**Kick-off: mobile cobot welding station**

Small fabrication shops weld short runs of brackets and frames and can't keep a fixed robot cell busy. We will build them a hand-pushed, closed cart with a worktable, a six-axis collaborative arm, a MIG/MAG torch and a handle for teaching by hand. Plan for 300 stations a year.

**Arm.** 906 mm reach, and 5 kg at the flange on top of handle and torch. Main axes turn at 225°/s, wrist axes at 250°/s. It returns to a point within ±0.1 mm. Tool face ISO 9409-1-50-4-M6. The arm is IP54, with no wiring in the spatter except the torch hose. It must not drop when power fails.

**Table.** 750 to 950 mm high, for 1000 N of work. Fixtures need 16 mm holes at 80 mm pitch over at least 400 x 350 mm, and the torch must reach all of them.

**Moving.** Through a 900 x 2000 mm doorway and into a 1.5 m deep lift with hoses connected. At most 350 kg with wire, without gas cylinder or workpiece. It must stand firmly with the arm stretched out.

**Inside.** Welding source 350 A (300 x 600 x 480 mm, 52 kg), arm controller (178 x 495 x 343 mm, 13 kg), wire feeder (130 x 170 x 150 mm) and a 15 kg S 300 spool. They give off about 1.9 kW; cooling air may warm by 15 K.

**Electrical.** 400 V, 32 A, three-phase. One switch cuts the mains to everything. Welding current must not pass through the arm or the protective earth. The operator panel has an 8-inch touch screen, stop and enabling switch, and hangs on the cart.

**Repair.** Owners mend these themselves. A fitter must be able to change any axis in two hours with hand tools and no soldering.

We are a machine builder with sheet-metal and machining shops. We have no welding jigs for frames, and this volume supports only a few dedicated moulds.

The designer's answer:

**1. What the loads say**

The hard case is the arm held straight out. From estimated masses, payload, handle, torch and last axis weigh 9.6 kg: 9.6 x 9.81 x 0.896 m = 84 Nm at the shoulder. The rest of the arm adds about 47 Nm, so J2 holds 131 Nm, or about 141 Nm with the payload's centre 150 mm further out and the torch turned outward.

The cart must resist that too. A swivelled front wheel touches the floor 262 mm from the middle. About 250 kg of cart gives 250 x 9.81 x 0.26 = 640 Nm, against 141 Nm from the arm and 113 Nm from 1000 N at the table's side edge.

**2. Source and controller side by side**

Stacked, they need 480 + 343 = 823 mm. Over 150 mm wheels, even a 950 mm table leaves only 746 mm. End to end they need 1095 mm, which lengthens the 900 mm cabinet by 195 mm and the station past the lift's 1.5 m. Side by side, on their mounting rails, they take 577 of the 648 mm between the posts. Behind the controller the spool stands on the floor and the feeder hangs from the table, both facing a door that is the whole right wall.

The arm stands at the rear, and 7 x 6 fixture holes (480 x 400 mm) lie ahead of it. Under them a drawer catches spatter and shuts the holes off from the cabinet's air.

**3. A frame that locates itself**

Without jigs, the parts must find each other. Floor, table and rails are 8 mm S235 plate with laser-cut slots. Tabs, rails and tube keys stand in these slots, and the 40 x 40 x 4 posts and ribs push over the keys. Threads are tapped, and the arm's seat (200 mm across, 1 mm deep) is faced, after welding, so weld pull doesn't reach them.

A 20 mm table without ribs would weigh about 116 kg; 8 mm with ribs and rails weighs about 59 kg. Between ribs it spans 477 mm: 1000 N in the middle gives 119 Nm, or about 30 MPa if a strip as wide as the span, less seven holes, carries it.

**4. Two joint sizes for six axes**

| Axis | Holding torque, estimated, payload up to 150 mm out | Rated / peak |
|---|---|---|
| J1 | none on a level floor | 140 / 200 Nm |
| J2 | 131 to 141 Nm | 140 / 200 Nm |
| J3 | 67 Nm | 140 / 200 Nm |
| J4 | 23 Nm | 28 / 50 Nm |
| J5, J6 | 17 and 10 Nm | 28 / 50 Nm |

One size throughout would hang large joints on the wrist, where J2 must lift them. Six sizes would multiply patterns and spares. J3 is oversized so that it shares J2's module.

±0.1 mm at 906 mm is 23 arcseconds. Planetary gears usually have more backlash than that, so I use strain wave gears of 100:1. The large motor gives 1.8 Nm x 100 x 0.78 = 140 Nm and must run at 3750 rpm for 225°/s. The small one gives 0.4 x 100 x 0.7 = 28 Nm and must run at 4170 rpm for 250°/s. A second encoder reads the output itself: 19 bits are 0.011 mm at full reach.

One crossed roller bearing carries each output. In the large joint it is 60 x 90 x 13; 141 Nm of tilt amounts to 2 x 141 / 0.075 = 3.8 kN on its rollers, which this type carries several times over. Spring-applied brakes hold 2.4 x 100 = 240 Nm and 0.4 x 100 = 40 Nm without power.

The links are stiff rather than highly stressed. At J2's peak of 200 Nm the upper arm's waist, 84 mm outside with a 4.5 mm wall, sees 9 MPa. The forearm's 64 mm tube sees 19 MPa at J3's peak.

**5. Joints that come off with two clamps**

Bolted flanges would mean a ring of screws in the narrow gap between links. Instead, a two-piece V-clamp with two screws draws each of the nine couplings together on a pilot. Four 4 mm dowels at 40.25 mm radius back up a large coupling: 200 Nm is 1240 N each, 99 MPa in shear. In a small coupling friction alone should hold about 60 Nm, close to the 50 Nm peak, so four 2.5 mm dowels at 28.25 mm radius back it up too: 50 Nm is 442 N each, 90 MPa in shear.

**6. Wiring through the axes**

Outside cables would burn, so 48 V, its return and the bus run inside each hollow motor shaft through a tube that turns only with the slow output. In the large joint they take 9.6 mm of an 11.4 mm bore; in the small one, 7.2 of 7.5 mm. Full power plugs don't pass, so an end that goes through a tube has single contacts, a pin and a sleeve that can't be swapped. Loose loops beyond the tubes take up the twist. Each joint has its own drive board, so only three lines run on.

**7. Torch and handle**

The handle under the flange also carries the torch in its clamp. The torch leans so that its contact tip lies 11 mm from J6's axis; J6 can turn the torch round a corner with little movement of the other axes. A dovetail and one screw release the torch.

An acetal liner insulates the torch from its clamp. Torch socket and work socket are insulated from the rear wall, and the work current returns by its own lead.

**8. Air and mains**

A filter fan blows in through the rear wall, and air leaves by 480 cm² of slots in front wall and door. At an estimated 550 m³/h, 1900 W / (1.2 x 1005 x 0.153) = 10 K. Mains goes from the inlet straight to a four-pole switch in the left wall, then to the breakers.

**Making, at 300 a year**

- Housings, foot and links: A356, sand cast over cores and machined. A cutter can't reach the hollow inside, and the volume doesn't support dies.
- Caps and pendant shells: PC-ABS, four moulds in all. They need draft and even walls.
- Flanges, retainers, casings and covers: 6061, turned. Hubs are 42CrMo4, because a 2 mm lip carries the flange screws' preload.
- Walls and brackets: steel sheet, laser cut and folded.
- Handle and torch clamp: 6061, milled.
- Bought: gears, bearings, motors, brakes, encoders, casters (250 kg each), torch, switches and cabinet units.

**Assembly and service**

1. Weld the ribbed top, then posts and floor; face, tap, ream and coat; fit casters.
2. Load and wire the units, hang the door, close the walls.
3. Build and test each joint on the bench. The motor is a cartridge that goes in whole.
4. Bolt down the foot and clamp on joints and links outward, drawing in each tested harness section.
5. Fit caps, hose, handle, torch and pendant; test earthing and stops; calibrate.

To change an axis, take off the caps, unplug and draw back the harness, and open the clamps.

**Check against the brief**

| Target | Verdict |
|---|---|
| 906 mm reach | Met: 896 ahead and 135 aside |
| 5 kg extra payload | To be tested: on estimated masses J2 holds 131 Nm with the payload centred at the flange, 6% under its rated 140, and 141 Nm with it 150 mm out, just over. That stays open: the arm is weighed before release, and J2 needs a stronger motor and gear, or the buyer's consent to a controller that refuses a payload centred further out than the rated torque then allows; this refusal isn't in the model yet |
| 225 and 250°/s | Not shown yet: at full torque the ratings give 700 W / 1.8 Nm = 3710 rpm and 170 W / 0.4 Nm = 4060 rpm, so 223 and 244°/s; the motors' speed curves at 48 V must show 3750 and 4170 rpm under load, or faster windings are needed |
| ±0.1 mm | To be tested |
| Tool face | Met: four M6, the 31.5 mm recess and the 6 mm pin; the recess is 6.5 mm deep, as 4 mm would keep longer spigots from seating, and leaves a floor of 4.5 mm behind it |
| IP54 | Outputs, caps and cable exits are sealed, but the clamped faces between links, and the bearing rings in their housings, meet metal to metal, as does the foot on the table; to be tested, and if water gets in, they need O-rings or sealant, which aren't in the model yet |
| No exposed arm wiring | Met: only the torch hose runs outside |
| Holds without power | Met: 240 against 141 Nm, 40 against 23 Nm |
| Table height, load, holes | Met: 860 mm; 30 MPa between the ribs, about 140 MPa with all 1000 N on the bar outside the front grip slot, against a yield of 235 MPa; 480 x 400 mm |
| Torch reaches all holes | Far corner met: 605 of 781 mm from shoulder to wrist; close to the arm, to be tested |
| Doorway | Met when rolling straight: 750 mm wide, about 1.67 m high with the arm parked; a brake pedal turned outward stands 111 mm beyond the table, and two make 972 mm, so they must be turned in first |
| Lift, 1.5 m | Met: about 1.35 m with the hose |
| 350 kg | Met: 280 kg, estimated |
| Stands firmly | Met: 640 against 254 Nm |
| Units fit | Met: 577 of 648 mm across, 480 of 572 mm high |
| 15 K | 10 K calculated; to be tested with a dirty filter |
| 400 V, 32 A | Not shown yet: with everything at full power, the phase that also feeds fan and controller would carry 26 + 7 = 33 A, so while the arc burns, the controller draws at most 1000 W; with the fan's 130 W that makes 26 + 5 = 31 A at a power factor of 1, at some cost in acceleration; below about 0.8 it would pass 32 A, so the controller's power factor must be obtained, and the current in that phase measured |
| One mains switch | Met; the controller's 36 V backup stays alive |
| Welding current | Insulated at torch and both sockets, but the workpiece lies on the earthed table, so the work clamp must grip the workpiece itself; to be tested. From the work plug over the table's rear edge to the farthest hole is 1.1 m, which a 0.5 m lead would miss, so the clamp's lead is 2.1 m long and hangs in loops over the clamp's rest. A current monitor on the mains inlet's earth, which frame, source and controller share, ends the arc when welding current strays into it; it can't see a leak from the torch through the arm to the table, so the torch's insulation from the arm is to be tested too |
| Operator panel | Met: 8-inch touch screen, stop and enabling switch, hung on the front wall |
| Axis change in two hours | No soldering, and only hand tools for caps, plugs and clamps; time to be tested |
| No jigs, few moulds | Met: four moulds |

Weak spots: a small coupling's friction should hold about 60 Nm against a 50 Nm peak, which needs a test; if it slips, its four dowels carry the load, but their play can shift the torch by more than 0.1 mm, so the clamp would need stronger screws. No axis has a hard stop, so only the controller keeps the arm off the cart. A hand can be trapped there, so the safety unit stops the drives, in two channels, when elbow, forearm or wrist come closer to the cart than the 100 mm that a hand needs, or when any part of the arm presses too hard; each drive board has a second processor for this. Torch and handle must go down to the table, and the shoulder always turns close above it, so there only the force limit protects; the stopping distance and the force on a hand are to be tested; if either is too great, the arm must slow down there.

design.py (build123d, millimetres) builds the pieces and their assembly, and ends with product, the parts list, where each made piece names the folder of its shop programs. Its other words: bodies: what moves as one, the first standing still; joins: how the copies of a body hold; joints: a tree, each at 0 in the pose drawn; flexible: thin and springy; stops: copies that meet at the end of a range; couples: gears, screws, belts and cables; cables: drawn only; order: each copy with the way it comes from, and how far; show: about six seconds of the product at work; carries: the load of its use; yearly: how many are made in a year; spec: the ratings, loads, sizes and flows of such a product; drives: what moves each axis; tools: tool points with their payload. Part 1 of 5:

FILE: design.py
"""Mobile cobot welding station: a six-axis arm of 906 mm reach with teaching handle and MIG torch, on a closed cart."""

import math
from functools import cache

from build123d import *


# ---------------------------------------------------------------- Standards
PITCH = {2: 0.4, 2.5: 0.45, 3: 0.5, 4: 0.7, 5: 0.8, 6: 1, 8: 1.25}
TAP_DRILL = {2.5: 2.05, 3: 2.5, 4: 3.3, 5: 4.2, 6: 5, 8: 6.8}
CLEAR = {2.5: 2.9, 3: 3.4, 4: 4.5, 5: 5.5, 6: 6.6, 8: 9}
CAP_HEAD = {3: (5.5, 2.5), 4: (7, 3), 5: (8.5, 4), 6: (10, 5), 8: (13, 6)}  # ISO 4762: head, key
BUTTON_HEAD = {3: (5.7, 1.65, 2), 4: (7.6, 2.2, 2.5), 5: (9.5, 2.75, 3), 6: (10.5, 3.3, 4), 8: (14, 4.4, 5)}  # ISO 7380: head, height, key
PAN_HEAD = {2.5: (5, 2.1), 2.9: (5.5, 2.4), 3: (5.6, 2.4)}  # ISO 7045: head, height
SINK = 2.24  # ISO 10642: head over thread
LEAD = 0.5  # lead-in chamfer
SLIP, BOND, TIGHT = 0.04, 0.06, 0.01  # on the diameter: a pilot's play, the gap for retaining compound, a bearing's seat ground to k5
MILLED_SLIP = 0.1  # the play of a milled pilot in a milled socket
PIN_BOND, PIN_PLAY = 0.02, 0.05  # a dowel is bonded in one hole and slides into the other
CLINCH = {3: (4.2, 6.3, 1.5), 5: (6.4, 8.7, 2)}  # self-clinching nuts: hole, body, height
KEYWAY = {16: (1.7, 1.7), 22: (3.2, 1.8)}  # IEC 60947-5-1: the notch in a switch's hole, wide and deep
GLAND_D, GLAND_L, CORD_D = 16, 25, 8  # M16 glands, each on its sealing ring, for the pendant's cord
LOCK_NUT = {4: (7, 3.2, 5), 5: (8, 4.7, 6.2), 6: (10, 5.2, 7), 8: (13, 6.8, 9.2)}  # ISO 10511: across flats, hexagon's height, height

# ---------------------------------------------------------------- Cart
CART_L, CART_W, TABLE_Z = 1060, 750, 860
PLATE, SHEET, BRACKET = 8, 2, 4
FLOOR_Z, FLOOR_FRONT = 196, -415
NOSE_W, NOSE_Y = 320, -418  # the table's front edge, and where its clipped corners begin
GRIP_SLOTS = [(0, -488, 250, 0), (252, -433, 170, 27.5), (-252, -433, 170, -27.5)]  # x, y, length, angle
GRIP_SLOT_W = 42
GRID_D, GRID_PITCH, GRID_COUNT, GRID_Y = 16, 80, (7, 6), -72  # fixture holes of system 16
SPARE_HOLES = [(175, 388), (295, 388)]
FLOOR_SLOTS = [(-208, -396), (208, -396)]
POST, POST_WALL, POST_R = 40, 4, 6  # square tube
POST_X, POST_FRONT, POST_REAR = 344, -358, 502
POST_H = TABLE_Z - PLATE - FLOOR_Z
RIB_L, RIB_Y = 660, (-312, 205, 425)  # between the side rails; the last two lie under the arm
RAIL_L = POST_REAR - POST_FRONT - POST
TRAY_H, TRAY_PULL, RUNNER = 41, (20, 16), (62, 16)  # a drawer for the spatter that falls through the table
PANEL_H, PANEL_LIP, PANEL_NOTCH = POST_H - 2, 20, 44
PANEL_Z = FLOOR_Z + POST_H / 2
PANEL_ROWS = (-285, -95, 95, 285)  # screw heights about the panel's middle
TAB, TAB_HOLE, SIDE_TABS, FRONT_TAB = (24, 32), 21, (465, 255, -35, -308), 200  # for the screws along the panels' upper and lower edges
TENON, TENON_PLAY, RAIL_TENONS = 16, 0.2, (-250, 250)  # tabs, rails and tube keys stand in laser-cut slots, plug welded and ground flush with the plate's far face
TUBE_KEY = (round((POST - 2 * POST_WALL) * math.sqrt(2) - PLATE - TENON_PLAY, 1), 14)  # lies in a tube's end from corner to corner
SEAT_D, SEAT_DEEP = 200, 1  # the arm's seat is faced once the frame is welded
SEAM, SEAM_SCREW = 3, 11
SIDE_X, FRONT_Y, REAR_Y = POST_X + POST / 2, POST_FRONT - POST / 2, POST_REAR + POST / 2  # the faces that the panels lie on
SIDE_L, SIDE_Y = REAR_Y - FRONT_Y, (REAR_Y + FRONT_Y) / 2
HALF_W = SIDE_X + SHEET
WINDOW, WINDOW_Y, WINDOW_Z = (152, 105), -43, 633
RECESS, SWITCH_D, SWITCH_DEEP, SWITCH_Y = 20, 22, 40, (-20, -72)  # start button and main switch, in 22 mm holes
SWITCH_BLOCK = (48, 48, 56)
VENT, VENT_PITCH, VENT_COUNT, VENT_X, VENT_Z = (54, 7), (63, 15.5), (3, 12), -202, 402
DOOR_VENTS, DOOR_VENT_AT = (5, 19), (-215, -110)
HOSE_D, HOSE_X, HOSE_Z = 19, 272, 720  # the feeder's torch socket stands out through the rear panel here
TORCH_SOCKET, TORCH_PLUG, GROMMET_D = (40, 26), (50, 110), 64
INLET_X, INLET_Z, INLET, INLET_HOLES = -245, 720, (110, 170, 75), (124, 150)  # mains inlet with its breakers
FAN_X, FAN_Z, FAN_FRAME, FAN_CUTOUT, FAN_D, FAN_DEEP, FAN_HOLES = -172, 390, 325, 292, 250, 140, (220, 308)  # filter fan, blowing in
STRAP_IN, STRAP_FLOOR, TAG = 11, 34, 1  # earth straps: a panel's stud and the floor's screw from the wall; a tag's thickness
STRAP_LOOP, DOOR_LOOP = 110, 85  # how high a panel's strap stands over the floor, and the door's
MAIN_EARTH = (-300, 340)
GAS_X, GAS_Z = 110, 720
WORK_X, WORK_Z, WORK_D, PARK_X, PARK_Z = 70, 600, 22, 150, 520  # the work lead's socket, and where its clamp is parked
WORK_NOTCH, TWO_KEYS, LATCH_FLATS = (4.2, 3), (90, 270), 18  # against twisting: the work socket's notches, and the flats of the latch's neck
HINGE_IN, HINGE_R, HINGE_L, LATCH_IN, LATCH_GRIP = 16, 2.5, 620, 48, POST + 0.5  # side door: hinge and latch from the posts' middles
CASTER_X, CASTER_FRONT, CASTER_REAR, CASTER_HOLES = 310, -362, 458, (90, 72)
CASTER_H, CASTER_PLATE, TRAIL, WHEEL_D, WHEEL_W, FORK_W = FLOOR_Z - PLATE, 5, 48, 150, 46, 60
SOURCE, SOURCE_AT = (300, 600, 480), (-130, -10)  # welding source
CONTROLLER, CONTROLLER_AT = (178, 495, 343), (160, -97)
FEEDER, FEEDER_AT, FEEDER_Z = (130, 170, 150), (255, 432), 620  # wire feeder, with its rolls toward the door
FEEDER_HOLES, FEEDER_WEB, FEEDER_WINDOW = (80, 120), -100, (90, 70)
SPOOL_D, SPOOL_W, SPOOL_BORE, SPOOL_PIN, COIL_D, SPOOL_AT = 300, 100, 50.5, 44.5, 276, (202, 315, 376)  # EN ISO 544 spool S 300, its axis toward the door
UNIT_EAR = 12  # from a unit's side to its floor screws
BASE_SOCKET_D, BASE_SOCKET_H, BASE_PLUG_L = 32, 20, 90

# ---------------------------------------------------------------- Arm
BASE_X, BASE_Y = -55, 305
SHOULDER_H, UPPER_ARM, FOREARM, ELBOW = 146, 412, 369, 44
RIM_SLOPE, GASKET, GASKET_W, SQUEEZE, CAP_WALL = 25, 3, 3.2, 1, 2.5
BOARD, TOP_PILLAR, STUD, LONG_STUD, CAP_FLOOR = 1.6, 6, 5, 8, 2
PILLAR_START, MOTOR_LEAD, LANE_ANGLE = 60, 120, 208  # degrees from the port; the harness crosses the board in the lane
PLUGS = {"brake": 97, "motor": MOTOR_LEAD, "encoder": 152, "tube power": 246, "port power": 274, "port bus": 324}  # under the board, where the rim is low
LEAD_HOLE, LEAD_BORE, LEAD_DOWN = 6, 4.6, 5  # where the motor's leads leave its casing
BUSH_L, BUSH_SQUEEZE = 5, 0.13  # a rubber bush's wall is squeezed by this share
POWER_D, BUS_D = (3.2, 3.2, 3.2, 2.6, 2, 2, 1.8), 3  # the harness: power wires by section, from the base out, and the bus
TIE_SPAN, TIE_BAND = 14, (2.5, 1)  # the cable tie on each board
WIRE_BEND, LOOP_PITCH = 10, 4.5  # the harness's bend into a cable tube, and the pitch of its twist loops
CLIP_L, CLIP_WALL, CLIP_TAB, CLIP_SCREW = 6, 0.8, 1.5, 9  # the clip at each loop's far end; its screw lies this far from the wires
RETAINER_PILOT, STAND_OFF = 1.5, 0.2  # the retainer reaches over the roller bearing's outer ring, and stops short of the housing
FRONT_FLOAT, TUBE_FLOAT = 0.2, 0.3  # end room of the motor's front bearing and of the cable tube's bearing, which only guide
RAMP, RAMP_SEAT = 20, 0.8  # the cone that leads the shaft seal onto the cable tube: degrees, and how far it reaches into the code ring
LIP, STRETCH = 0.2, 0.021  # the shares by which a flat seal is squeezed, and a ring stretched onto its seat
V_FLANK, CLAMP_PLAY, CLAMP_NOTCH = 15, 0.2, 6  # the couplings' V-clamps
BOSS_W, CODE_W, CODE_SCREW = 3, 3.5, (2, 4)  # the flexspline's boss; code rings and their set screws
COVER_WALL, COVER_SLOT, PAD_GAP = 2, 8, 2  # encoder cover
MARK_D, MARK_IN = 2, 4  # zero marks
BELLY_Z, RATIO = -8, 100


class Large:
    """J1 to J3. z runs along the axis from the middle of the side port; the output lies at -z, the port at +x."""

    name, speed, rated, peak, amps = "Large", 225, 140, 200, 21  # 1.8 Nm x 100 x 0.78; the peak is the gear's
    r, end_r, top_r, wall, cap_edge = 60, 57, 55, 4, 5
    bottom, rim, top = -62, 33, 82
    port, port_r, neck_r, blend = 64, 55, 57, 5
    mouth, clamp_r, retainer_w = -80, 56, 4  # the next link's shoulder, the dark band and the bright ring
    neck_l, lip_r, lip_w, groove_r, pilot_r, pilot_l, throat_r, dowel = 6, 46, 2.7, 43.5, 37, 3.5, 34, (4, 8)  # coupling
    clamp_screw, clamp_screw_r, clamp_seat, clamp_well, clamp_split, dowel_angles = (4, 20), 50.5, 10, 7.5, 2.5, (0, 90, 180, 260)
    bearing, hub_r, ledge_r, well_r, bulkhead_r, bulkhead_w = (60, 90, 13), 34, 41, 53, 90, 10.5  # crossed roller bearing and the cored well over it
    retainer_pcd, retainer_screw, screws, seal_r, seal_z = 99, (4, 16), 8, 40, -68.2
    flange_pcd, flange_screw, recess_r, web_z, flange_pilot = 50, (5, 20), 31, -70, 2
    spline_d, spline_w, pilot_d, cup_d, cup_l, boss_d, boss_bore, boss_pcd, boss_screw = 85, 10, 67, 62, 34, 40, 20, 30, (6, 14)  # catalogue cup set, size 25
    wave_w, wave_pcd, wave_screw, collar_d, collar_w = 11, 35, (3, 14), 44, 3.5
    tie_pcd, tie_screw, ties = 75, (4, 70), 12
    front, rear, shaft_bore, rotor_seat, tail_d, flat = (25, 37, 7), (20, 32, 7), 17, 23, 19.6, 0.4  # 6805, 6804
    stator_d, gap_d, stator_w, rotor_w = 68, 42, 32, 26  # frameless motor
    plate_d, plate_w, pillar = 86, 6, 30
    brake_d, brake_w, brake_pcd, brake_screw, code_d = 66, 14.5, 59, (3, 25), 38
    tube_d, tube_bore, tube_bearing, shaft_seal, guard_wall, lead_d = 16, 13, (15, 21, 4), (22, 3), 0.8, 2  # 6702
    pillar_pcd, board_r, board_hole, pad, pad_r = 79, 51.5, 22, (18, 24), 24
    plug_r, plug_h, pole, contact = 46, 24, 3.6, (3.5, 5.5)  # XT60 plug at the port; single contacts through the tube: pin and sleeve
    wire_d, loop_r, loop_turns, hook_r = POWER_D[0], 21, 2, 13.5  # the thickest wire, and the twist loop in the port


class Small:
    """J4 to J6, laid out like the large joint."""

    name, speed, rated, peak, amps = "Small", 250, 28, 50, 6.5  # 0.4 Nm x 100 x 0.7
    r, end_r, top_r, wall, cap_edge = 42.5, 40, 39.5, 3.5, 4
    bottom, rim, top = -42.5, 22.5, 70
    port, port_r, neck_r, blend = 59, 39, 40, 12
    mouth, clamp_r, retainer_w = -56, 40, 3
    neck_l, lip_r, lip_w, groove_r, pilot_r, pilot_l, throat_r, dowel = 4, 33, 1.6, 30.5, 26, 2.5, 23, (2.5, 6)  # coupling
    clamp_screw, clamp_screw_r, clamp_seat, clamp_well, clamp_split, dowel_angles = (3, 12), 36.8, 4.5, CLAMP_NOTCH, 2, (0, 120, 180, 240)  # the dowels stand midway between the tool flange's light holes
    bearing, hub_r, ledge_r, well_r, bulkhead_r, bulkhead_w = (35, 60, 10), 20.5, 27, 37, 41, 8  # crossed roller bearing and the cored well over it
    retainer_pcd, retainer_screw, screws, seal_r, seal_z = 67, (3, 12), 6, 25.5, -47.5
    flange_pcd, flange_screw, recess_r, web_z, flange_pilot = 28, (4, 16), 19, -48.5, 1
    spline_d, spline_w, pilot_d, cup_d, cup_l, boss_d, boss_bore, boss_pcd, boss_screw = 60, 6.5, 48, 44, 26.5, 27.2, 10, 19, (5, 12)  # catalogue cup set, size 17
    wave_w, wave_pcd, wave_screw, collar_d, collar_w = 7, 26, (3, 10), 33, 3
    tie_pcd, tie_screw, ties = 54, (3, 45), 12
    front, rear, shaft_bore, rotor_seat, tail_d, flat = (17, 26, 5), (15, 24, 5), 12, 16, 14.5, 0.4  # 6803, 6802
    stator_d, gap_d, stator_w, rotor_w = 48, 31, 18, 12  # frameless motor
    sleeve_d, sleeve_proud = 17.8, 0.5  # the rear bearing's shoulder is a sleeve, which stands past the shaft's step
    plate_d, plate_w, pillar = 63, 4.5, 27
    brake_d, brake_w, brake_pcd, brake_screw, code_d = 40, 12, 33.5, (3, 20), 24
    tube_d, tube_bore, tube_bearing, shaft_seal, guard_wall, lead_d = 11, 8.5, (10, 15, 4), (15, 3), 0.5, 1.5  # 6700
    pillar_pcd, board_r, board_hole, pad, pad_r = 54, 36, 18, (10, 14), 16
    plug_r, plug_h, pole, contact = 32, 18, 2.5, (2, 3.8)  # XT30 plug and single contacts
    wire_d, loop_r, loop_turns, hook_r = POWER_D[3], 13, 3, 11


for size in (Large, Small):  # levels that follow from the stack
    size.dowel_r = (size.pilot_r + size.groove_r) / 2
    size.retainer_z = size.bottom - size.retainer_w
    size.end_z = size.bottom + RETAINER_PILOT + STAND_OFF
    size.hub_z = size.bottom + size.flange_pilot + STAND_OFF  # the flange stops short of the hub, so its screws clamp the inner ring whatever its width
    size.guard_l = size.hub_z - size.web_z - 1  # in the flange, up to the collar of the hub's cable guard
    size.ledge_z = size.bottom + size.bearing[2]
    size.boss_z = size.ledge_z + 0.5
    size.casing_z = size.boss_z + size.cup_l
    size.spline_z = size.casing_z - size.spline_w
    size.nose_z = size.casing_z - size.wave_w + 2
    size.front_z = size.casing_z + size.collar_w + 1
    size.stator_z = size.front_z + size.front[2] + 1.5
    size.rotor_z = size.stator_z + (size.stator_w - size.rotor_w) / 2
    size.casing_top = size.stator_z + size.stator_w
    size.cover_z = size.casing_top + size.plate_w
    size.deck_z = size.cover_z + 1
    size.plate_top = size.deck_z + 2
    size.rear_z = size.plate_top - size.rear[2]
    size.brake_top = size.deck_z + size.brake_w
    size.brake_seat = size.casing_top + 1 + size.brake_screw[1]
    size.shaft_top = size.brake_top + 1 + CODE_W
    size.code_z = size.shaft_top + 2.5
    size.lid_z = size.code_z + CODE_W + 0.5
    size.tube_top = size.lid_z + size.tube_bearing[2] + 0.5
    size.cover_top = size.tube_top + 0.5
    size.cover_bore = size.brake_d + 0.6
    size.board_z = size.cover_top + PAD_GAP
    size.cap_seat = size.board_z + BOARD + TOP_PILLAR
    size.tie_r = size.board_hole / 2 + 5
    size.guard_bore = size.tube_bore - 2 * size.guard_wall
    size.clip_r, size.clip_z = size.plate_d / 2 + 3, 2 * size.hook_r
    size.tube_x = size.port + size.web_z - size.mouth  # where the next joint's cable tube opens, beyond the port

WAIST_R, FLARE_R, FLARE_L = 42, 44.5, 70
UPPER_L = UPPER_ARM - 2 * Large.port
FORE_R, DOME, FORE_L = 32, 37, FOREARM - Small.port
ROD_Y, ROD_BOSS, ROD_D, ROD_L, ROD_SOCKET = -105, (18, 50), 8, 83, 15  # hose holder on the forearm
FOOT_R, FOOT_RIM, FOOT_CONE, FOOT_PCD, FOOT_SEAT = 90, 22, 50, 150, 16
FOOT_H = SEAT_DEEP + SHOULDER_H + Large.mouth
FOOT_BOX, FOOT_WINDOW, FOOT_COVER, FOOT_COVER_HOLES, FOOT_WINDOW_Z = (74, 180, 56), (44, 26), (66, 42), (56, 32), 30
FOOT_GASKET, FOOT_DOWEL, FOOT_DOWEL_PCD = 1, (6, 16), 152
SEAT_W = PLATE - SEAT_DEEP
FLANGE_R, FLANGE_H, FLANGE_FLOOR, LIGHT_R, LIGHT_H = 38.5, 32, 11, 36, 6
TOOL_PCD, TOOL_PILOT, TOOL_RECESS, TOOL_DOWEL = 50, 31.5, 6.5, 6  # ISO 9409-1-50-4-M6
TOOL_BOARD_R, TOOL_BOARD_Z, TOOL_BOARD_PCD, TOOL_PLUG_PEG = 25.5, -11, 42, (0, -17.5)
FITTINGS_Z, FITTINGS_W, SOCKET_FLAT, BUTTON_FLAT = -15, 13, 37, 35.5
TOOL_HOOK, TOOL_LOOP, TOOL_CLIP = 8.7, 250, (21, 60)  # J6's twist loop over the board: its first bend, the angle at which it meets the wall, its clip's radius and angle
SOCKET_PITCH, BUTTON_FINE, TOOL_WAY = 1, 0.75, 12  # the fittings' M8 threads, and the hole for the handle's cable

# ---------------------------------------------------------------- Handle and torch (from the flange's face; y forward is negative)
HANDLE_W, PAD_REAR, PAD_H, PAD_SEAT = 60, 26, 25, 10
FACE_Y, FACE_L, FACE_SLOPE, BEAM = -45, 155, 53, 28
POCKET = (52, 138, 21)
JOYSTICK_S, DISPLAY_S, BUTTON_S, BUTTON_PITCH = 35, 71, 102, 18  # down the faceplate
JOYSTICK, JOYSTICK_HOLES, JOYSTICK_D, DISPLAY, BUTTON_D = 44, 33, 34, 26, 12
FACE_SCREWS, STANDOFFS, STANDOFF_L, HANDLE_BOARD = (49, 145), (40, 20), 8, (48, 28)
TORCH_LEAN, TORCH_D, LINER_D = 20, 32, 36
TOE, TORCH_GAP, CLAMP_H = 22, 22, 28  # the handle's foot ahead of the faceplate; from there to the torch's axis
DOVETAIL, DOVETAIL_H = (36, 26, 19), 14  # wide, narrow, long
CLAMP_R, EAR_L, EAR_W, SLIT = 24, 40, 20, 2
GRIP_BLOCK, GRIP_OUT, GRIP_D, GRIP_L, GRIP_END, GRIP_STUD = (40, 36), 25, 20, 105, 8, 16
NECK_D, NECK_L, NECK_R, NECK_BEND, NOZZLE_START, NECK_END = 14, 104, 100, 35, 22, 120

# ---------------------------------------------------------------- Pendant (x right, y up, z toward the reader from its parting)
PENDANT_AT, PENDANT_FRONT, PENDANT_BACK, PENDANT_WALL, DRAFT = (8, -494, 657), 24, 26, 3, 2
PENDANT_RIM, SEAL_CORD, SEAL_GROOVE, SEAL_TONGUE = 3.6, 1.5, 3, (1.1, 2)  # the side wall; the sponge cord, its groove's depth, and the tongue that squeezes it by a third
PENDANT_OUTLINE = [(-134, -87, 32), (134, -87, 30), (143, 24, 14), (131, 36, 5), (142, 54, 12), (133, 72, 6), (156, 104, 20), (128, 130, 30), (70, 118, 50), (26, 83, 40), (-134, 83, 32), (-147, 0, 250)]
DRUM_D, DRUM_H, DRUM_AT, HOOK_W, HOOK_Y = 150, 60, (-8, 0), 60, 36
SCREEN, SCREEN_AT, PENDANT_COMPUTER = (160, 120), (-11, 1), (120, 90, 16)
HOOK_TIP, HANGER_NOTCH = (40, 24, 15), (62, 8)  # the hook's tip: wide, narrow and high; the V that finds it
HANGER, HANGER_PITCH, HANGER_POCKET = (92, 16), 76, (HOOK_W + 6, 56, 6)  # a steel bar across a pocket in the drum
TERMINALS, TERMINALS_AT = (16, 60, 12), (106, -2)  # two rows of twelve
KEY_TAIL, TAIL_L = (102, -48), 12  # slot for the keypad's flat lead
STOP_AT, SELECTOR_AT, GLAND_AT = (116, 98), (117, 50), (-85, -87, -18)
GLAND_BOX = (38, 28, 34)  # the back shell's pocket for the gland's nut
PENDANT_BOSSES = [(-118, -60), (-50, -73), (35, -73), (108, -64), (128, 8), (136, 104), (84, 102), (20, 75), (-50, 75), (-118, 60)]

# ---------------------------------------------------------------- Helpers
UP, DOWN = (Align.CENTER, Align.CENTER, Align.MIN), (Align.CENTER, Align.CENTER, Align.MAX)
FLIP = Rot(180, 0, 0)


def frame(origin, z=(0, 0, 1), x=(1, 0, 0)):
    return Location(Plane(origin, x_dir=x, z_dir=z))


def polar(r, degrees, z=0):
    return (r * math.cos(math.radians(degrees)), r * math.sin(math.radians(degrees)), z)


def circle_of(count, pcd, z, start=0):
    return [Pos(polar(pcd / 2, start + 360 * k / count, z)) for k in range(count)]


def corners(sides, z=0):
    return [Pos(i * sides[0] / 2, j * sides[1] / 2, z) for i in (-1, 1) for j in (-1, 1)]


def radial(r, z, angles):
    """Places on a cylinder, with their z pointing outward."""
    return [frame(polar(r, a, z), polar(1, a), (0, 0, 1)) for a in angles]


def on(base, places, turn=Location()):
    return [base * at * turn for at in places]


def holes(places, d, depth):
    with Locations(*places):
        Cylinder(d / 2, depth, align=DOWN, mode=Mode.SUBTRACT)


def blind_depth(d, depth):
    return depth + 2.5 * PITCH[d]


def tapped(places, d, depth):
    """Blind threads, with the drilled room under the tap."""
    holes(places, d, depth)
    holes(places, TAP_DRILL[d], blind_depth(d, depth))


def reamed(places, d, depth):
    """Blind dowel holes, ending in the drill's point."""
    hole = turned([(0, 0), (d / 2, 0), (d / 2, -depth), (0, -depth - 0.3 * d)])
    with Locations(*places):
        add(hole, mode=Mode.SUBTRACT)


def add_keys(d, notch, long, angles=(90,)):
    """On a neck of d under z = 0; they fit these notches."""
    with Locations(*[Rot(0, 0, angle) for angle in angles]):
        Box(d / 2 + notch[1] - 0.1, notch[0] - 0.2, long, align=(Align.MIN, Align.CENTER, Align.MAX))


def keyed_holes(places, d, notch, depth, angles=(90,)):
    """For what is worked by twisting. notch: wide and deep."""
    holes(places, d, depth)
    with Locations(*[at * Rot(0, 0, angle) for at in places for angle in angles]):
        Box(d / 2 + notch[1], notch[0], depth, align=(Align.MIN, Align.CENTER, Align.MAX), mode=Mode.SUBTRACT)


def chamfered(points):
    """Corner points of an outline; a third number is that corner's chamfer."""
    out = []
    for before, (u, v, *size), after in zip(points[-1:] + points[:-1], points, points[1:] + points[:1]):
        for other in (before, after) if size else ():
            share = size[0] / math.hypot(other[0] - u, other[1] - v)
            out.append((u + (other[0] - u) * share, v + (other[1] - v) * share))
        out += [] if size else [(u, v)]
    return out


def section(points, plane=Plane.XZ):
    with BuildSketch(plane) as sketch:
        with BuildLine():
            Polyline(*chamfered(points), close=True)
        make_face()
    return sketch.sketch


def rounded(points, plane=Plane.XY):
    """An outline whose corners (u, v, radius) are rounded."""
    with BuildSketch(plane) as sketch:
        with BuildLine():
            Polyline(*[p[:2] for p in points], close=True)
        make_face()
        for u, v, radius in points:
            if radius:
                fillet(sketch.vertices().sort_by_distance((u, v, 0))[0], radius)
    return sketch.sketch


def strip(points, thickness):
    """Section across X of folded sheet whose middle runs through the points (y, z); the inner radius is one thickness."""
    with BuildSketch(Plane.YZ) as sketch:
        with BuildLine():
            FilletPolyline(*points, radius=1.5 * thickness)
        trace(line_width=thickness)
    return sketch.sketch


def turned(points):
    with BuildPart() as piece:
        revolve(section(points), Axis.Z)
    return piece.part


def ring(bore, outside, z0, z1, edge=0.0):
    c = (edge,) if edge else ()
    return turned([(bore / 2, z0, *c), (outside / 2, z0, *c), (outside / 2, z1, *c), (bore / 2, z1, *c)])


def hexagon(across, plane=Plane.XY):
    with BuildSketch(plane) as sketch:
        RegularPolygon(across / 2, 6, major_radius=False)
    return sketch.sketch


def double_d(d, flats, plane=Plane.XY):
    with BuildSketch(plane) as sketch:
        Circle(d / 2)
        Rectangle(d + 1, flats, mode=Mode.INTERSECT)
    return sketch.sketch


def slab(sides, radius, plane=Plane.XY):
    with BuildSketch(plane) as sketch:
        RectangleRounded(*sides[:2], radius)
    return sketch.sketch


# ---------------------------------------------------------------- Standard parts
@cache
def make_cap_screw(d, length):
    head, key = CAP_HEAD[d]
    with BuildPart() as screw:
        revolve(section([(0, -length), (d / 2, -length, 0.12 * d), (d / 2, 0), (head / 2, 0), (head / 2, d, 0.1 * d), (0, d)]), Axis.Z)
        extrude(hexagon(key, Plane.XY.offset(d)), -0.55 * d, mode=Mode.SUBTRACT)
    return screw.part


@cache
def make_button_screw(d, length):
    head, high, key = BUTTON_HEAD[d]
    with BuildPart() as screw:
        with BuildSketch(Plane.XZ):
            with BuildLine():
                Polyline((0.7 * key, high), (0, high), (0, -length), (0.38 * d, -length), (d / 2, 0.12 * d - length), (d / 2, 0), (head / 2, 0), (head / 2, 0.15 * high))
                RadiusArc((head / 2, 0.15 * high), (0.7 * key, high), -0.6 * head)
            make_face()
        revolve(axis=Axis.Z)
        extrude(hexagon(key, Plane.XY.offset(high)), -0.6 * high, mode=Mode.SUBTRACT)
    return screw.part


@cache
def make_sunk_screw(d, length):
    with BuildPart() as screw:
        revolve(section([(0, -length), (d / 2, -length, 0.1 * d), (d / 2, (1 - SINK) * d / 2), (SINK * d / 2, 0), (0, 0)]), Axis.Z)
        extrude(hexagon(BUTTON_HEAD[d][2]), -0.44 * d, mode=Mode.SUBTRACT)
    return screw.part


@cache
def make_pan_screw(d, length):
    head, high = PAN_HEAD[d]
    with BuildPart() as screw:
        revolve(section([(0, -length), (d / 2, -length, 0.12 * d), (d / 2, 0), (head / 2, 0), (head / 2, high, 0.5 * high), (0, high)]), Axis.Z)
        with Locations(Pos(0, 0, high), Pos(0, 0, high) * Rot(0, 0, 90)):
            Box(d, 0.22 * d, 0.55 * high, align=DOWN, mode=Mode.SUBTRACT)
    return screw.part


@cache
def make_dowel(d, length):
    return turned([(0, 0), (d / 2, 0, 0.1 * d), (d / 2, length, 0.1 * d), (0, length)])


@cache
def make_nut(d, across, high):
    with BuildPart() as nut:
        extrude(hexagon(across), high)
        Hole(d / 2)
    return nut.part


@cache
def make_lock_nut(d):
    across, low, high = LOCK_NUT[d]
    with BuildPart() as nut:
        extrude(hexagon(across), low)
        add(turned([(0, low), (0.47 * across, low), (0.4 * across, high), (0, high)]))
        Hole(d / 2)
    return nut.part


@cache
def make_clinch_nut(d):
    shank, body, high = CLINCH[d]
    return turned([(d / 2, -0.9), (shank / 2, -0.9), (shank / 2, 0), (body / 2, 0), (body / 2, high), (d / 2, high)])


@cache
def make_clinch_stud(d, length):
    return turned([(0, 0), (d / 2, 0), (d / 2, length, 0.12 * d), (0, length)])


@cache
def make_set_screw(d, length):
    with BuildPart() as screw:
        revolve(section([(0, -length), (d / 2, -length, 0.12 * d), (d / 2, 0), (0, 0)]), Axis.Z)
        extrude(hexagon(d / 2), -d / 2, mode=Mode.SUBTRACT)
    return screw.part


def bush_section(hole, bore, squeeze, long=BUSH_L):
    """With a collar; drawn before its wall is squeezed into the hole."""
    return [(bore / 2, 1), (hole / 2 + 1, 1), (hole / 2 + 1, 0), (hole / 2 + squeeze, 0), (hole / 2 + squeeze, -long, 0.3), (bore / 2, -long)]


@cache
def make_bush(hole, bore, long=BUSH_L):
    return turned(bush_section(hole, bore, BUSH_SQUEEZE * (hole - bore) / 2, long))


@cache
def make_pillar(length, stud=STUD):
    """Hexagon spacer M3, stud below and thread above."""
    with BuildPart() as pillar:
        extrude(hexagon(5.5), length)
        Cylinder(1.5, stud, align=DOWN)
        holes([Pos(0, 0, length)], 3, STUD)
    return pillar.part


@cache
def make_ball_ring(sizes, outer):
    bore, outside, wide = sizes
    race = bore + 0.32 * (outside - bore)
    return ring(race + 0.4, outside, 0, wide, 0.3) if outer else ring(bore, race, 0, wide)


# ---------------------------------------------------------------- Couplings between links
# A socket and a spigot each end in a lip with a sloping back, and a two-piece V-clamp wedges their faces together
# The flanks get MoS2 paste and the faces stay dry. The large clamp's screws, class 12.9 at 3.5 Nm, pull 4.5 kN each, and that gives 35 kN:
# at a friction of 0.1 the faces slip at 310 Nm, and even with dry flanks they stay shut to 330 Nm of tilt; the brake holds 240 Nm, the drive gives 200.
# Four dowels, unevenly spaced, clock the links and lock them against a crash. The small clamp, at 0.7 Nm, holds 60 Nm.
# A coupling's frame lies on the socket's shoulder, z toward the spigot's link, x toward the first dowel.
def lip_at(m, r):
    """A lip's thickness at this radius."""
    return m.lip_w + (m.lip_r - r) * math.tan(math.radians(V_FLANK))


def neck_outline(m, side):
    """From the face, round the lip and along the groove. side: -1 for the socket, 1 for the spigot."""
    return [(m.lip_r, m.neck_l), (m.lip_r, m.neck_l + side * m.lip_w), (m.groove_r, m.neck_l + side * lip_at(m, m.groove_r)), (m.groove_r, m.neck_l + side * m.neck_l)]


def spigot_outline(m, play=SLIP):
    pilot = m.pilot_r - play / 2
    return [(pilot, m.neck_l - m.pilot_l, LEAD), (pilot, m.neck_l), *neck_outline(m, 1)]


def socket_floor(m):
    return m.neck_l - m.pilot_l - 0.5


def dowel_places(m):
    return [Pos(polar(m.dowel_r, angle, m.neck_l)) for angle in m.dowel_angles]


def dowel_depth(m):
    """In the socket. It stands out less than the pilot, which enters first."""
    return m.dowel[1] - m.pilot_l + 0.5


def port_frame(m):
    return frame((m.port, 0, 0), (1, 0, 0), (0, 0, -1))


def drill_socket(m, at):
    reamed(on(at, dowel_places(m)), m.dowel[0] + PIN_BOND, dowel_depth(m))


def drill_spigot(m, at):
    reamed(on(at, dowel_places(m), FLIP), m.dowel[0] + PIN_PLAY, m.pilot_l)


def add_socket(m, at):
    with Locations(at):
        add(turned([(m.throat_r, 0), (m.throat_r, socket_floor(m)), (m.pilot_r, socket_floor(m)), (m.pilot_r, m.neck_l, LEAD), *neck_outline(m, -1)]))
    drill_socket(m, at)


def add_spigot(m, at, play=SLIP):
    with Locations(at):
        add(turned([(m.throat_r, 2 * m.neck_l), (m.throat_r, m.neck_l - m.pilot_l), *spigot_outline(m, play)]))
    drill_spigot(m, at)


def mark_place(r, z, angle):
    return radial(r + 0.6, z, [angle])[0]


def drill_marks(places):
    """An axis is mastered with the mark on its housing in line with the mark on the next link."""
    reamed(places, MARK_D, 1)


def clamp_section(m):
    bore, floor, low, high = m.groove_r + 0.5, m.lip_r + 0.4, CLAMP_PLAY, 2 * m.neck_l - CLAMP_PLAY
    return [(bore, low), (m.clamp_r, low, 0.3), (m.clamp_r, high, 0.3), (bore, high), *[(r, m.neck_l + side * lip_at(m, r)) for r, side in ((bore, 1), (floor, 1), (floor, -1), (bore, -1))]]


def clamp_seat(m):
    return frame((m.clamp_screw_r, m.clamp_seat, m.neck_l), (0, 1, 0))


def clamp_notch(m, plane):
    """The counterbore for the screw's head, opened where it would run out in a feather edge. The large clamp keeps 75 mm2 beside it."""
    with BuildSketch(plane) as sketch:
        SlotCenterPoint((CLAMP_NOTCH / 2, 0), (0, 0), CLAMP_NOTCH)
        if m.clamp_well > CLAMP_NOTCH:
            Circle(m.clamp_well / 2)
    return sketch.sketch


def clamp_thread(m):
    """Its place on the split face, and its depth."""
    return frame((-m.clamp_screw_r, m.clamp_split / 2, m.neck_l), (0, -1, 0)), m.clamp_screw[1] - m.clamp_seat


@cache
def make_clamp_half(m):
    """Both halves are alike: a screw's seat at one end, and the other screw's thread at the other."""
    d, (thread_at, depth) = m.clamp_screw[0], clamp_thread(m)
    with BuildPart() as half:
        revolve(section(clamp_section(m)), Axis.Z)
        split(bisect_by=Plane((0, m.clamp_split / 2, 0), z_dir=(0, 1, 0)), keep=Keep.TOP)
        holes([clamp_seat(m)], CLEAR[d], m.clamp_seat)
        extrude(clamp_notch(m, Plane(clamp_seat(m))), m.clamp_r, mode=Mode.SUBTRACT)
        tapped([thread_at], d, depth)
    return half.part


# ---------------------------------------------------------------- Joint: housing and cap
def rim_plane(m, above=0.0):
    slope = math.radians(RIM_SLOPE)
    return Plane((0, 0, m.rim), x_dir=(math.cos(slope), 0, math.sin(slope)), z_dir=(-math.sin(slope), 0, math.cos(slope))).offset(above)


@cache
def barrel(m, wall=0.0):
    """The body that housing and cap share, or the room that lies a wall inside it."""
    with BuildPart() as body:
        with BuildSketch(Plane(origin=(0, 0, 0), x_dir=(-1, 0, 0), z_dir=(0, 1, 0))) as sketch:
            with BuildLine():
                Polyline((m.top_r - wall, m.top - wall), (0, m.top - wall), (0, m.end_z), (m.end_r - wall, m.end_z))
                TangentArc((m.r - wall, BELLY_Z), (m.end_r - wall, m.end_z), tangent=(0, -1))
                TangentArc((m.r - wall, BELLY_Z), (m.top_r - wall, m.top - wall), tangent=(0, 1))
            make_face()
            fillet(sketch.vertices().group_by(Axis.Y)[-1].sort_by(Axis.X)[-1], max(m.cap_edge - wall, 1))
        revolve(axis=Axis.Z)
    return body.part


@cache
def housing_skin(m):
    with BuildPart() as skin:
        add(barrel(m))
        revolve(section([(0, 0), (m.port, 0), (m.port, m.port_r), (0, m.neck_r)], Plane.XY), Axis.X)
        fillet(skin.edges().filter_by(GeomType.BSPLINE), m.blend)
    return skin.part


@cache
def housing_room(m):
    """The cored room: over the bulkhead, and out through the port."""
    neck, floor, end = m.port_r - m.wall - 1, m.spline_z + 2, m.port - m.neck_l
    bulkhead = section([(0, floor - 1), (m.bulkhead_r, floor - 1 + m.bulkhead_r / 18), (m.bulkhead_r, -90), (0, -90)])
    with BuildPart() as room:
        add(barrel(m, m.wall))
        revolve(section([(0, 0), (end, 0), (end, m.throat_r + 1), (end - 3, neck), (0, neck)], Plane.XY), Axis.X)
        revolve(bulkhead, Axis.Z, mode=Mode.SUBTRACT)
        revolve(section([(end - 1, 0), (m.port + 40, 0), (m.port + 40, m.throat_r), (end - 1, m.throat_r)], Plane.XY), Axis.X)
    return room.part


def well_outline(m):
    """The cored well between the bearing's ledge and the bulkhead."""
    return [(m.well_r, m.ledge_z + 4, 2), (m.well_r, m.spline_z - m.bulkhead_w, 2)]


def retainer_places(m, z):
    return circle_of(m.screws, m.retainer_pcd, z, 180 / m.screws)


def flange_places(m, z):
    return circle_of(m.screws, m.flange_pcd, z, 180 / m.screws)


def boss_places(m, z):
    return circle_of(m.screws, m.boss_pcd, z)


def tie_places(m, z):
    return circle_of(m.ties, m.tie_pcd, z, 180 / m.ties)


def pillar_places(m, z):
    return circle_of(3, m.pillar_pcd, z, PILLAR_START)


def brake_places(m, z):
    return circle_of(3, m.brake_pcd, z)


def wave_places(m, z):
    return circle_of(4, m.wave_pcd, z)


def retainer_thread(m):
    return m.retainer_z + m.retainer_screw[1] + 1 - m.end_z


def housing_marks(m):
    return [mark_place(m.end_r, m.end_z + MARK_IN, 90), port_frame(m) * mark_place(m.port_r, -MARK_IN, 270)]


@cache
def make_housing(m):
    seat, pilot, spot = m.bearing[1] / 2, m.pilot_d / 2, m.plate_d / 2 + 1.5
    with BuildPart() as housing:
        add(housing_skin(m))
        add(housing_room(m), mode=Mode.SUBTRACT)
        split(bisect_by=rim_plane(m), keep=Keep.BOTTOM)
        # Bearing seat and ledge, the well, the circular spline's pilot and its face
        revolve(section([(0, m.end_z), (seat + LEAD, m.end_z), (seat, m.end_z + LEAD), (seat, m.ledge_z), (m.ledge_r, m.ledge_z), (m.ledge_r, m.ledge_z + 4), *well_outline(m), (pilot, m.spline_z - m.bulkhead_w),
                         (pilot, m.spline_z, LEAD), (spot, m.spline_z), (spot, m.spline_z + 8), (0, m.spline_z + 8)]), Axis.Z, mode=Mode.SUBTRACT)
        tapped(on(Location(), retainer_places(m, m.end_z), FLIP), m.retainer_screw[0], retainer_thread(m))
        holes(tie_places(m, m.spline_z), m.tie_screw[0], m.bulkhead_w)
        add_socket(m, port_frame(m))
        drill_marks(housing_marks(m))
    return housing.part


@cache
def cap_skin(m):
    """The cap's outside, with the wells of its three screws."""
    with BuildPart() as skin:
        add(barrel(m))
        with Locations(*pillar_places(m, m.cap_seat + CAP_FLOOR)):
            Cone(3.2, 3.5, 8, align=UP, mode=Mode.SUBTRACT)
    return skin.part


@cache
def cap_room(m):
    with BuildPart() as room:
        add(barrel(m, CAP_WALL))
        with Locations(*pillar_places(m, m.cap_seat)):
            Cone(4.8, 5.1, 8, align=UP, mode=Mode.SUBTRACT)
        fillet(room.faces().sort_by(Axis.Z)[-1].inner_wires().edges(), 0.8)
        with Locations(*pillar_places(m, m.cap_seat)):
            Cylinder(CLEAR[3] / 2, CAP_FLOOR, align=UP)
    return room.part


@cache
def make_cap(m):
    with BuildPart() as cap:
        add(cap_skin(m))
        add(cap_room(m), mode=Mode.SUBTRACT)
        split(bisect_by=rim_plane(m, GASKET - SQUEEZE), keep=Keep.TOP)
    return cap.part


@cache
def make_gasket(m):
    """Self-adhesive closed-cell foam, flat in the rim's plane; drawn before it is squeezed by a third."""
    with BuildPart() as gasket:
        for inset, mode in ((0.2, Mode.ADD), (0.2 + GASKET_W, Mode.SUBTRACT)):
            face = (barrel(m, inset) & Face.make_rect(300, 300, rim_plane(m))).faces()[0]
            extrude(rim_plane(m).to_local_coords(face), GASKET, dir=(0, 0, 1), mode=mode)
    return gasket.part


# ---------------------------------------------------------------- Joint: output side
def flange_section(m):
    """One stout ring from the coupling's lip up to the roller bearing's inner ring."""
    pilot, top, bore = (m.bearing[0] - SLIP) / 2, m.bottom + m.flange_pilot, m.tube_d / 2
    spigot = [(r, z + m.mouth, *edge) for r, z, *edge in spigot_outline(m)[:-1]]
    return [(m.recess_r, spigot[0][1], LEAD), *spigot, (m.groove_r, m.seal_z), (m.seal_r, m.seal_z), (m.seal_r, m.bottom - 0.5, LEAD), (m.hub_r, m.bottom - 0.5), (m.hub_r, m.bottom),
            (pilot, m.bottom), (pilot, top, 0.3), (bore, top, 0.3), (bore, m.web_z, LEAD), (m.recess_r, m.web_z)]


@cache
def make_output_flange(m):
    with BuildPart() as flange:
        revolve(section(flange_section(m)), Axis.Z)
        holes(flange_places(m, m.hub_z), CLEAR[m.flange_screw[0]], m.hub_z - m.web_z)
        drill_spigot(m, Pos(0, 0, m.mouth))
    return flange.part


def tube_floor(m):
    return m.hub_z + 1.5


def hub_section(m, stock=0.0):
    """Pressed into the inner ring; it carries the flexspline's boss and the cable tube. stock: what the lathe leaves on the seat."""
    seat, top, boss, tube = (m.bearing[0] + TIGHT) / 2 + stock, m.ledge_z + 2, (m.boss_d + SLIP) / 2, m.tube_bearing[0] / 2
    return [(m.tube_bore / 2, m.hub_z, 0.3), (seat, m.hub_z, LEAD), (seat, m.ledge_z), (m.hub_r, m.ledge_z), (m.hub_r, top, 0.3), (boss, top, 0.3), (boss, m.boss_z),
            (tube, m.boss_z, 0.3), (tube, tube_floor(m)), (m.tube_bore / 2, tube_floor(m))]


@cache
def make_hub(m):
    """Its lip bears the whole preload of the flange's screws, so the bar is quenched and tempered as sold, about 30 HRC."""
    with BuildPart() as hub:
        revolve(section(hub_section(m)), Axis.Z)
        holes(flange_places(m, m.ledge_z + 2), m.flange_screw[0], m.bearing[2] + 2)
        holes(boss_places(m, m.ledge_z + 2), m.boss_screw[0], m.bearing[2] + 2)
    return hub.part


def retainer_section(m):
    pilot, top = m.bearing[1] / 2 + SLIP, m.bottom + RETAINER_PILOT
    return [(m.ledge_r, m.retainer_z, 0.3), (m.end_r, m.retainer_z, 0.3), (m.end_r, top, 0.3), (pilot, top, 0.3), (pilot, m.bottom), (m.ledge_r, m.bottom, 0.3)]


@cache
def make_retainer(m):
    """The bright ring, on which the face seal runs. The roller bearing's outer ring stands out of its seat by more than its width can fall short (0.075),
    so the retainer bears on that ring alone, and its screws clamp it against the ledge."""
    d = m.retainer_screw[0]
    with BuildPart() as retainer:
        revolve(section(retainer_section(m)), Axis.Z)
        with Locations(*on(Location(), retainer_places(m, m.retainer_z), FLIP)):
            CounterSinkHole(CLEAR[d] / 2, SINK * d / 2, m.retainer_w + RETAINER_PILOT, 90)
    return retainer.part


def ramp_at(m, r):
    """The level at which the tube's lead-in cone has this radius. Its edge is blended and polished."""
    return m.code_z + RAMP_SEAT - (r - (m.tube_bearing[0] - PIN_BOND) / 2) / math.tan(math.radians(RAMP))


def tube_waist(m):
    """From and to, where the tube has its full diameter: the shaft seal's track."""
    return m.boss_z + BOSS_W + m.boss_screw[0] + 1, ramp_at(m, m.tube_d / 2)


def tube_section(m, stock=0.0):
    """Its lower end is bonded into the hub, and its upper end runs in the encoder cover's bearing."""
    bore, end, full, (low, _) = m.tube_bore / 2, (m.tube_bearing[0] - PIN_BOND) / 2, m.tube_d / 2 + stock, tube_waist(m)
    return [(bore, tube_floor(m), 0.2), (end, tube_floor(m), 0.3), (end, low), (full, low), (full, ramp_at(m, full)), (end, ramp_at(m, end)), (end, m.tube_top, 0.3), (bore, m.tube_top, 0.2)]


@cache
def make_cable_tube(m):
    return turned(tube_section(m))


def lanes(power):
    """The harness lies side by side: offset and diameter of 48 V, its return and the bus."""
    return [*[((pole * (power + 0.1) - BUS_D - 0.1) / 2, power) for pole in (-1, 1)], (power + 0.1, BUS_D)]


def harness_span(power):
    return 2 * power + BUS_D + 0.4


def clip_place(m):
    """Its screw, on the motor casing and facing the port."""
    return radial(m.spline_d / 2, m.clip_z - CLIP_SCREW, [0])[0]


@cache
def make_harness_clip(m):
    """Holds the three wires side by side where a twist loop ends, so that no twist reaches a plug. Its origin lies under its screw."""
    span, thick, high = harness_span(m.wire_d), max(m.wire_d, BUS_D) + 0.2, m.clip_r - m.spline_d / 2
    channel = Plane.XZ * Pos(CLIP_SCREW, high)
    with BuildPart() as clip:
        extrude(slab((span + 2 * CLIP_WALL, thick + 2 * CLIP_WALL), 1.2 + CLIP_WALL, channel), CLIP_L / 2, both=True)
        extrude(section([(-3.5, 0), (4.5, 0), (4.5, high), (3.2, high), (3.2, CLIP_TAB), (-3.5, CLIP_TAB)]), CLIP_L / 2, both=True)
        extrude(slab((span, thick), 1.2, channel), CLIP_L / 2, both=True, mode=Mode.SUBTRACT)
        holes([Pos(0, 0, CLIP_TAB)], CLEAR[3], CLIP_TAB)
    return clip.part


@cache
def make_face_seal(m):
    """Stretched onto the flange's seat; its lip is drawn into the retainer."""
    lip, bore, outside = m.retainer_z + LIP * (m.retainer_z - m.seal_z), m.seal_r * (1 - STRETCH), m.groove_r - 0.5
    return turned([(bore, m.seal_z), (outside, m.seal_z), (outside, lip), (outside - 1.2, lip), (m.ledge_r, m.retainer_z - 0.2), (bore, m.retainer_z - 0.2)])

@cache
def make_roller_ring(m, outer):
    bore, outside, _ = m.bearing
    race = (bore + outside) / 2
    return ring(*((race + 0.2, outside) if outer else (bore, race - 0.2)), m.bottom, m.ledge_z, LEAD)


@cache
def make_flexspline(m):
    bore, boss, cup, floor = m.boss_bore / 2, m.boss_d / 2, m.cup_d / 2, m.boss_z + BOSS_W
    with BuildPart() as spline:
        revolve(section([(bore, m.boss_z), (boss, m.boss_z, 0.3), (boss, floor - 0.8), (cup, floor - 0.8, 0.4), (cup, m.casing_z), (cup - 0.8, m.casing_z), (cup - 0.8, floor), (bore, floor)]), Axis.Z)
        holes(boss_places(m, floor), CLEAR[m.boss_screw[0]], BOSS_W)
    return spline.part


@cache
def make_circular_spline(m):
    teeth, pilot, outside = m.cup_d / 2 + 0.2, (m.pilot_d - SLIP) / 2, m.spline_d / 2
    with BuildPart() as spline:
        revolve(section([(teeth, m.spline_z - 2), (pilot, m.spline_z - 2, 0.3), (pilot, m.spline_z), (outside, m.spline_z, 0.3), (outside, m.casing_z, 0.3), (pilot, m.casing_z),
                         (pilot, m.casing_z + 2, 0.3), (teeth, m.casing_z + 2)]), Axis.Z)
        holes(tie_places(m, m.casing_z), CLEAR[m.tie_screw[0]], m.spline_w)
    return spline.part


@cache
def make_wave_generator(m):
    with BuildPart() as cam:
        add(ring(m.front[0], m.cup_d - 1.8, m.casing_z - m.wave_w, m.casing_z, LEAD))
        holes(wave_places(m, m.casing_z), CLEAR[m.wave_screw[0]], m.wave_w)
    return cam.part


# ---------------------------------------------------------------- Joint: motor, brake and encoders
def bearing_seats(m):
    """Diameter, from, to."""
    return [(m.front[0] + TIGHT, m.front_z, m.front_z + m.front[2] + 0.5), (m.rear[0] + TIGHT, m.rear_z - (Small.sleeve_proud if m is Small else 0), m.plate_top - 0.3)]


def shaft_section(m, stock=0.0):
    """stock: what the lathe leaves on the bearing seats."""
    bore, front, collar_top, nose = m.shaft_bore / 2, m.front[0] / 2, m.casing_z + m.collar_w, m.nose_z
    rotor, tail, seal, seal_top = (m.rotor_seat - BOND) / 2, (m.tail_d - BOND) / 2, m.shaft_seal[0] / 2, nose + m.shaft_seal[1]
    (first, _, past), (second, step, end) = [(d / 2 + stock, z0, z1) for d, z0, z1 in bearing_seats(m)]
    return [(bore, seal_top), (seal, seal_top), (seal, nose, 0.3), (front - SLIP / 2, nose, 0.3), (front - SLIP / 2, m.casing_z), (m.collar_d / 2, m.casing_z, 0.3), (m.collar_d / 2, collar_top, 0.3), (front + 1.2, collar_top),
            (front + 1.2, m.front_z), (first, m.front_z), (first, past), (front - 0.05, past + 0.5), (front - 0.05, m.rotor_z), (rotor, m.rotor_z), (rotor, step, 0.15),
            (second, step), (second, end), (tail, m.plate_top), (tail, m.shaft_top, 0.3), (bore, m.shaft_top, 0.3)]


def flat_level(m):
    return (m.tail_d - BOND) / 2 - m.flat


@cache
def make_motor_shaft(m):
    with BuildPart() as shaft:
        revolve(section(shaft_section(m)), Axis.Z)
        holes(wave_places(m, m.casing_z + m.collar_w), m.wave_screw[0], m.collar_w)
        with Locations((-flat_level(m), 0, m.plate_top + 1)):  # the flat that drives brake disc and code ring
            Box(3, m.tail_d, m.shaft_top, align=(Align.MAX, Align.CENTER, Align.MIN), mode=Mode.SUBTRACT)
    return shaft.part


@cache
def make_shaft_seal(m):
    """Keeps the gear's grease from the brake and the encoders; its lip is drawn into the cable tube."""
    outside, wide, tube = m.shaft_seal[0] / 2 + 0.1, m.shaft_seal[1], m.tube_d / 2
    return turned([(tube + 0.4, 0), (outside, 0), (outside, wide, 0.3), (tube + 0.4, wide), (tube - 0.2, 0.6 * wide), (tube - 0.2, 0.4 * wide)])


def lead_place(m):
    return radial(m.spline_d / 2, m.casing_top - LEAD_DOWN, [MOTOR_LEAD])[0]


def casing_wall(m):
    return (m.spline_d - m.stator_d) / 2


def casing_section(m):
    """The rear bearing locates the shaft; the front one floats under the shoulder."""
    pilot, outside, bore, seat = m.pilot_d / 2, m.spline_d / 2, (m.stator_d + BOND) / 2, m.front[1] / 2
    shoulder, floor = m.front_z + m.front[2] + FRONT_FLOAT, m.stator_z - 0.5
    return [(pilot, m.casing_z, LEAD), (outside, m.casing_z, LEAD), (outside, m.casing_top, LEAD), (bore, m.casing_top, LEAD), (bore, m.stator_z), (bore - 2, m.stator_z), (bore - 2, floor),
            (seat - 2, floor), (seat - 2, shoulder), (seat, shoulder), (seat, m.front_z, LEAD), (pilot, m.front_z)]


@cache
def make_motor_casing(m):
    with BuildPart() as casing:
        revolve(section(casing_section(m)), Axis.Z)
        holes(tie_places(m, m.casing_top), CLEAR[m.tie_screw[0]], m.casing_top - m.casing_z)
        holes([lead_place(m)], LEAD_HOLE, casing_wall(m) + 1)
        holes([clip_place(m)], 3, casing_wall(m) + 1)
    return casing.part


def plate_section(m):
    """Piloted in the casing; its two steps pilot the encoder cover and the brake."""
    pilot, outside, seat, step, boss = (m.stator_d + BOND - SLIP) / 2, m.plate_d / 2, m.rear[1] / 2, (m.cover_bore - SLIP) / 2, (m.rear[1] + 4 - SLIP) / 2
    return [(seat - 2, m.casing_top + 0.5), (pilot - 2, m.casing_top + 0.5), (pilot - 2, m.casing_top - 2, 0.3), (pilot, m.casing_top - 2, LEAD), (pilot, m.casing_top), (outside, m.casing_top, 0.3), (outside, m.cover_z, 0.3),
            (step, m.cover_z), (step, m.deck_z, 0.3), (boss, m.deck_z), (boss, m.plate_top, 0.3), (seat, m.plate_top, LEAD), (seat, m.rear_z), (seat - 2, m.rear_z)]


def tie_seat(m):
    """The heads lie flush, under the encoder cover's foot."""
    return m.cover_z - m.tie_screw[0] - 0.1


def tie_well(m):
    return CAP_HEAD[m.tie_screw[0]][0] + 0.5


@cache
def make_rear_plate(m):
    with BuildPart() as plate:
        revolve(section(plate_section(m)), Axis.Z)
        holes(tie_places(m, m.cover_z), CLEAR[m.tie_screw[0]], m.plate_w)
        holes(tie_places(m, m.cover_z), tie_well(m), m.cover_z - tie_seat(m))
        holes(pillar_places(m, m.cover_z), 3, m.plate_w)
        holes(brake_places(m, m.deck_z), m.brake_screw[0], m.deck_z - m.casing_top)
    return plate.part


@cache
def make_stator(m):
    """Laminations, with the winding's end turns and its leads standing out at the top."""
    bore, outside, top = m.gap_d / 2 + 0.4, m.stator_d / 2, m.casing_top
    return turned([(bore + 1, m.stator_z, 0.8), (outside, m.stator_z, 0.3), (outside, top - 7), (outside - 2.5, top - 7), (outside - 2.5, top, 1), (bore + 1, top, 1), (bore + 1, top - 3), (bore, top - 3), (bore, m.rotor_z), (bore + 1, m.rotor_z)])


@cache
def make_rotor(m):
    return ring(m.rotor_seat, m.gap_d, m.rotor_z, m.rotor_z + m.rotor_w, 0.1)


def sleeve_section():
    bore, outside, low = Small.rotor_seat / 2, Small.sleeve_d / 2, Small.rotor_z + Small.rotor_w
    return [(bore, low, 0.1), (outside, low, 0.1), (outside, Small.rear_z, 0.1), (bore, Small.rear_z, 0.1)]


@cache
def make_rotor_sleeve():
    """Bonded onto the small shaft with the rotor, against which it lies; the rear bearing is pressed up to it."""
    return turned(sleeve_section())


def reader_room(m):
    return m.code_d / 2 + 0.5


@cache
def make_brake_body(m):
    """It sits on the rear plate's boss and holds the rear bearing's outer ring; the recess in its top pilots the reader."""
    bore, boss, disc, recess, z = m.rear[1] / 2 - 2, m.rear[1] / 2 + 2, m.brake_pcd / 2 - 2.5, reader_room(m) + 1.2, m.plate_top
    with BuildPart() as body:
        revolve(section([(bore, z), (boss, z), (boss, m.deck_z, 0.3), (m.brake_d / 2, m.deck_z, 0.3), (m.brake_d / 2, m.brake_top, 0.3), (recess, m.brake_top, 0.3), (recess, m.brake_top - 1), (bore, m.brake_top - 1),
                         (bore, z + 4.7), (disc, z + 4.7), (disc, z + 2.3), (bore, z + 2.3)]), Axis.Z)
        holes(brake_places(m, m.brake_top), CLEAR[3], m.brake_w)
    return body.part


@cache
def make_brake_disc(m):
    """Its hub slides onto the shaft's flat, and is shut in between rear bearing and code ring."""
    bore, hub, disc, z, top = m.tail_d / 2, m.rear[0] / 2 + 1.3, m.brake_pcd / 2 - 3, m.plate_top, m.shaft_top - CODE_W
    with BuildPart() as rotor:
        revolve(section([(bore, z), (hub, z), (hub, z + 2.5), (disc, z + 2.5), (disc, z + 4.5), (hub, z + 4.5), (hub, top), (bore, top)]), Axis.Z)
        with Locations((-flat_level(m) - SLIP / 2, 0, z + 1.5)):
            Box(m.flat + 0.3, 0.42 * m.tail_d, top - z - 1.5, align=(Align.MAX, Align.CENTER, Align.MIN))
    return rotor.part


def code_screws(m):
    """The set screws' tips: on the motor shaft's flat, and on the cable tube."""
    return radial(flat_level(m), m.shaft_top - CODE_W / 2, [180]) + radial((m.tube_bearing[0] - PIN_BOND) / 2, m.code_z + CODE_W / 2, [180])


@cache
def make_motor_code_ring(m):
    with BuildPart() as code:
        add(ring(m.tail_d, m.code_d, m.shaft_top - CODE_W, m.shaft_top))
        holes([code_screws(m)[0] * FLIP], CODE_SCREW[0], m.code_d)
    return code.part


@cache
def make_output_code_ring(m):
    """Its bore's chamfer seats on the tube's cone. The tube's bearing floats between its collar and the encoder cover's shoulder."""
    bore, top, collar = m.tube_bearing[0] / 2, m.code_z + CODE_W, m.lid_z - TUBE_FLOAT
    mouth = bore + (ramp_at(m, bore) - m.code_z) * math.tan(math.radians(RAMP))
    with BuildPart() as code:
        revolve(section([(bore, ramp_at(m, bore)), (mouth, m.code_z), (m.code_d / 2, m.code_z), (m.code_d / 2, top), (bore + 0.7, top), (bore + 0.7, collar), (bore, collar)]), Axis.Z)
        holes([code_screws(m)[1] * Pos(0, 0, -0.5) * FLIP], CODE_SCREW[0], m.code_d)
    return code.part


@cache
def make_encoder_reader(m):
    room, outside, head, bore, top = reader_room(m), m.brake_d / 2, m.brake_pcd / 2 - 3, m.tube_d / 2 + 1, m.code_z - 0.5
    pilot = room + 1.2 - SLIP / 2
    with BuildPart() as reader:
        revolve(section([(room, m.brake_top - 0.8), (pilot, m.brake_top - 0.8), (pilot, m.brake_top), (outside, m.brake_top), (outside, m.brake_seat, 0.3), (head, m.brake_seat), (head, top, 0.3),
                         (bore, top), (bore, m.shaft_top + 0.5), (room, m.shaft_top + 0.5)]), Axis.Z)
        holes(brake_places(m, m.brake_seat), CLEAR[3], m.brake_seat - m.brake_top)
    return reader.part


def cover_section(m):
    bore, outside, foot, seat, shoulder = m.cover_bore / 2, m.cover_bore / 2 + COVER_WALL, m.board_z - m.pillar, m.tube_bearing[1] / 2, m.lid_z + m.tube_bearing[2]
    return [(bore, m.cover_z, 0.3), (m.plate_d / 2, m.cover_z, 0.3), (m.plate_d / 2, foot, 0.3), (outside, foot), (outside, m.cover_top, LEAD), (seat - 0.8, m.cover_top, 0.3), (seat - 0.8, shoulder),
            (seat, shoulder), (seat, m.lid_z, 0.3), (bore, m.lid_z)]
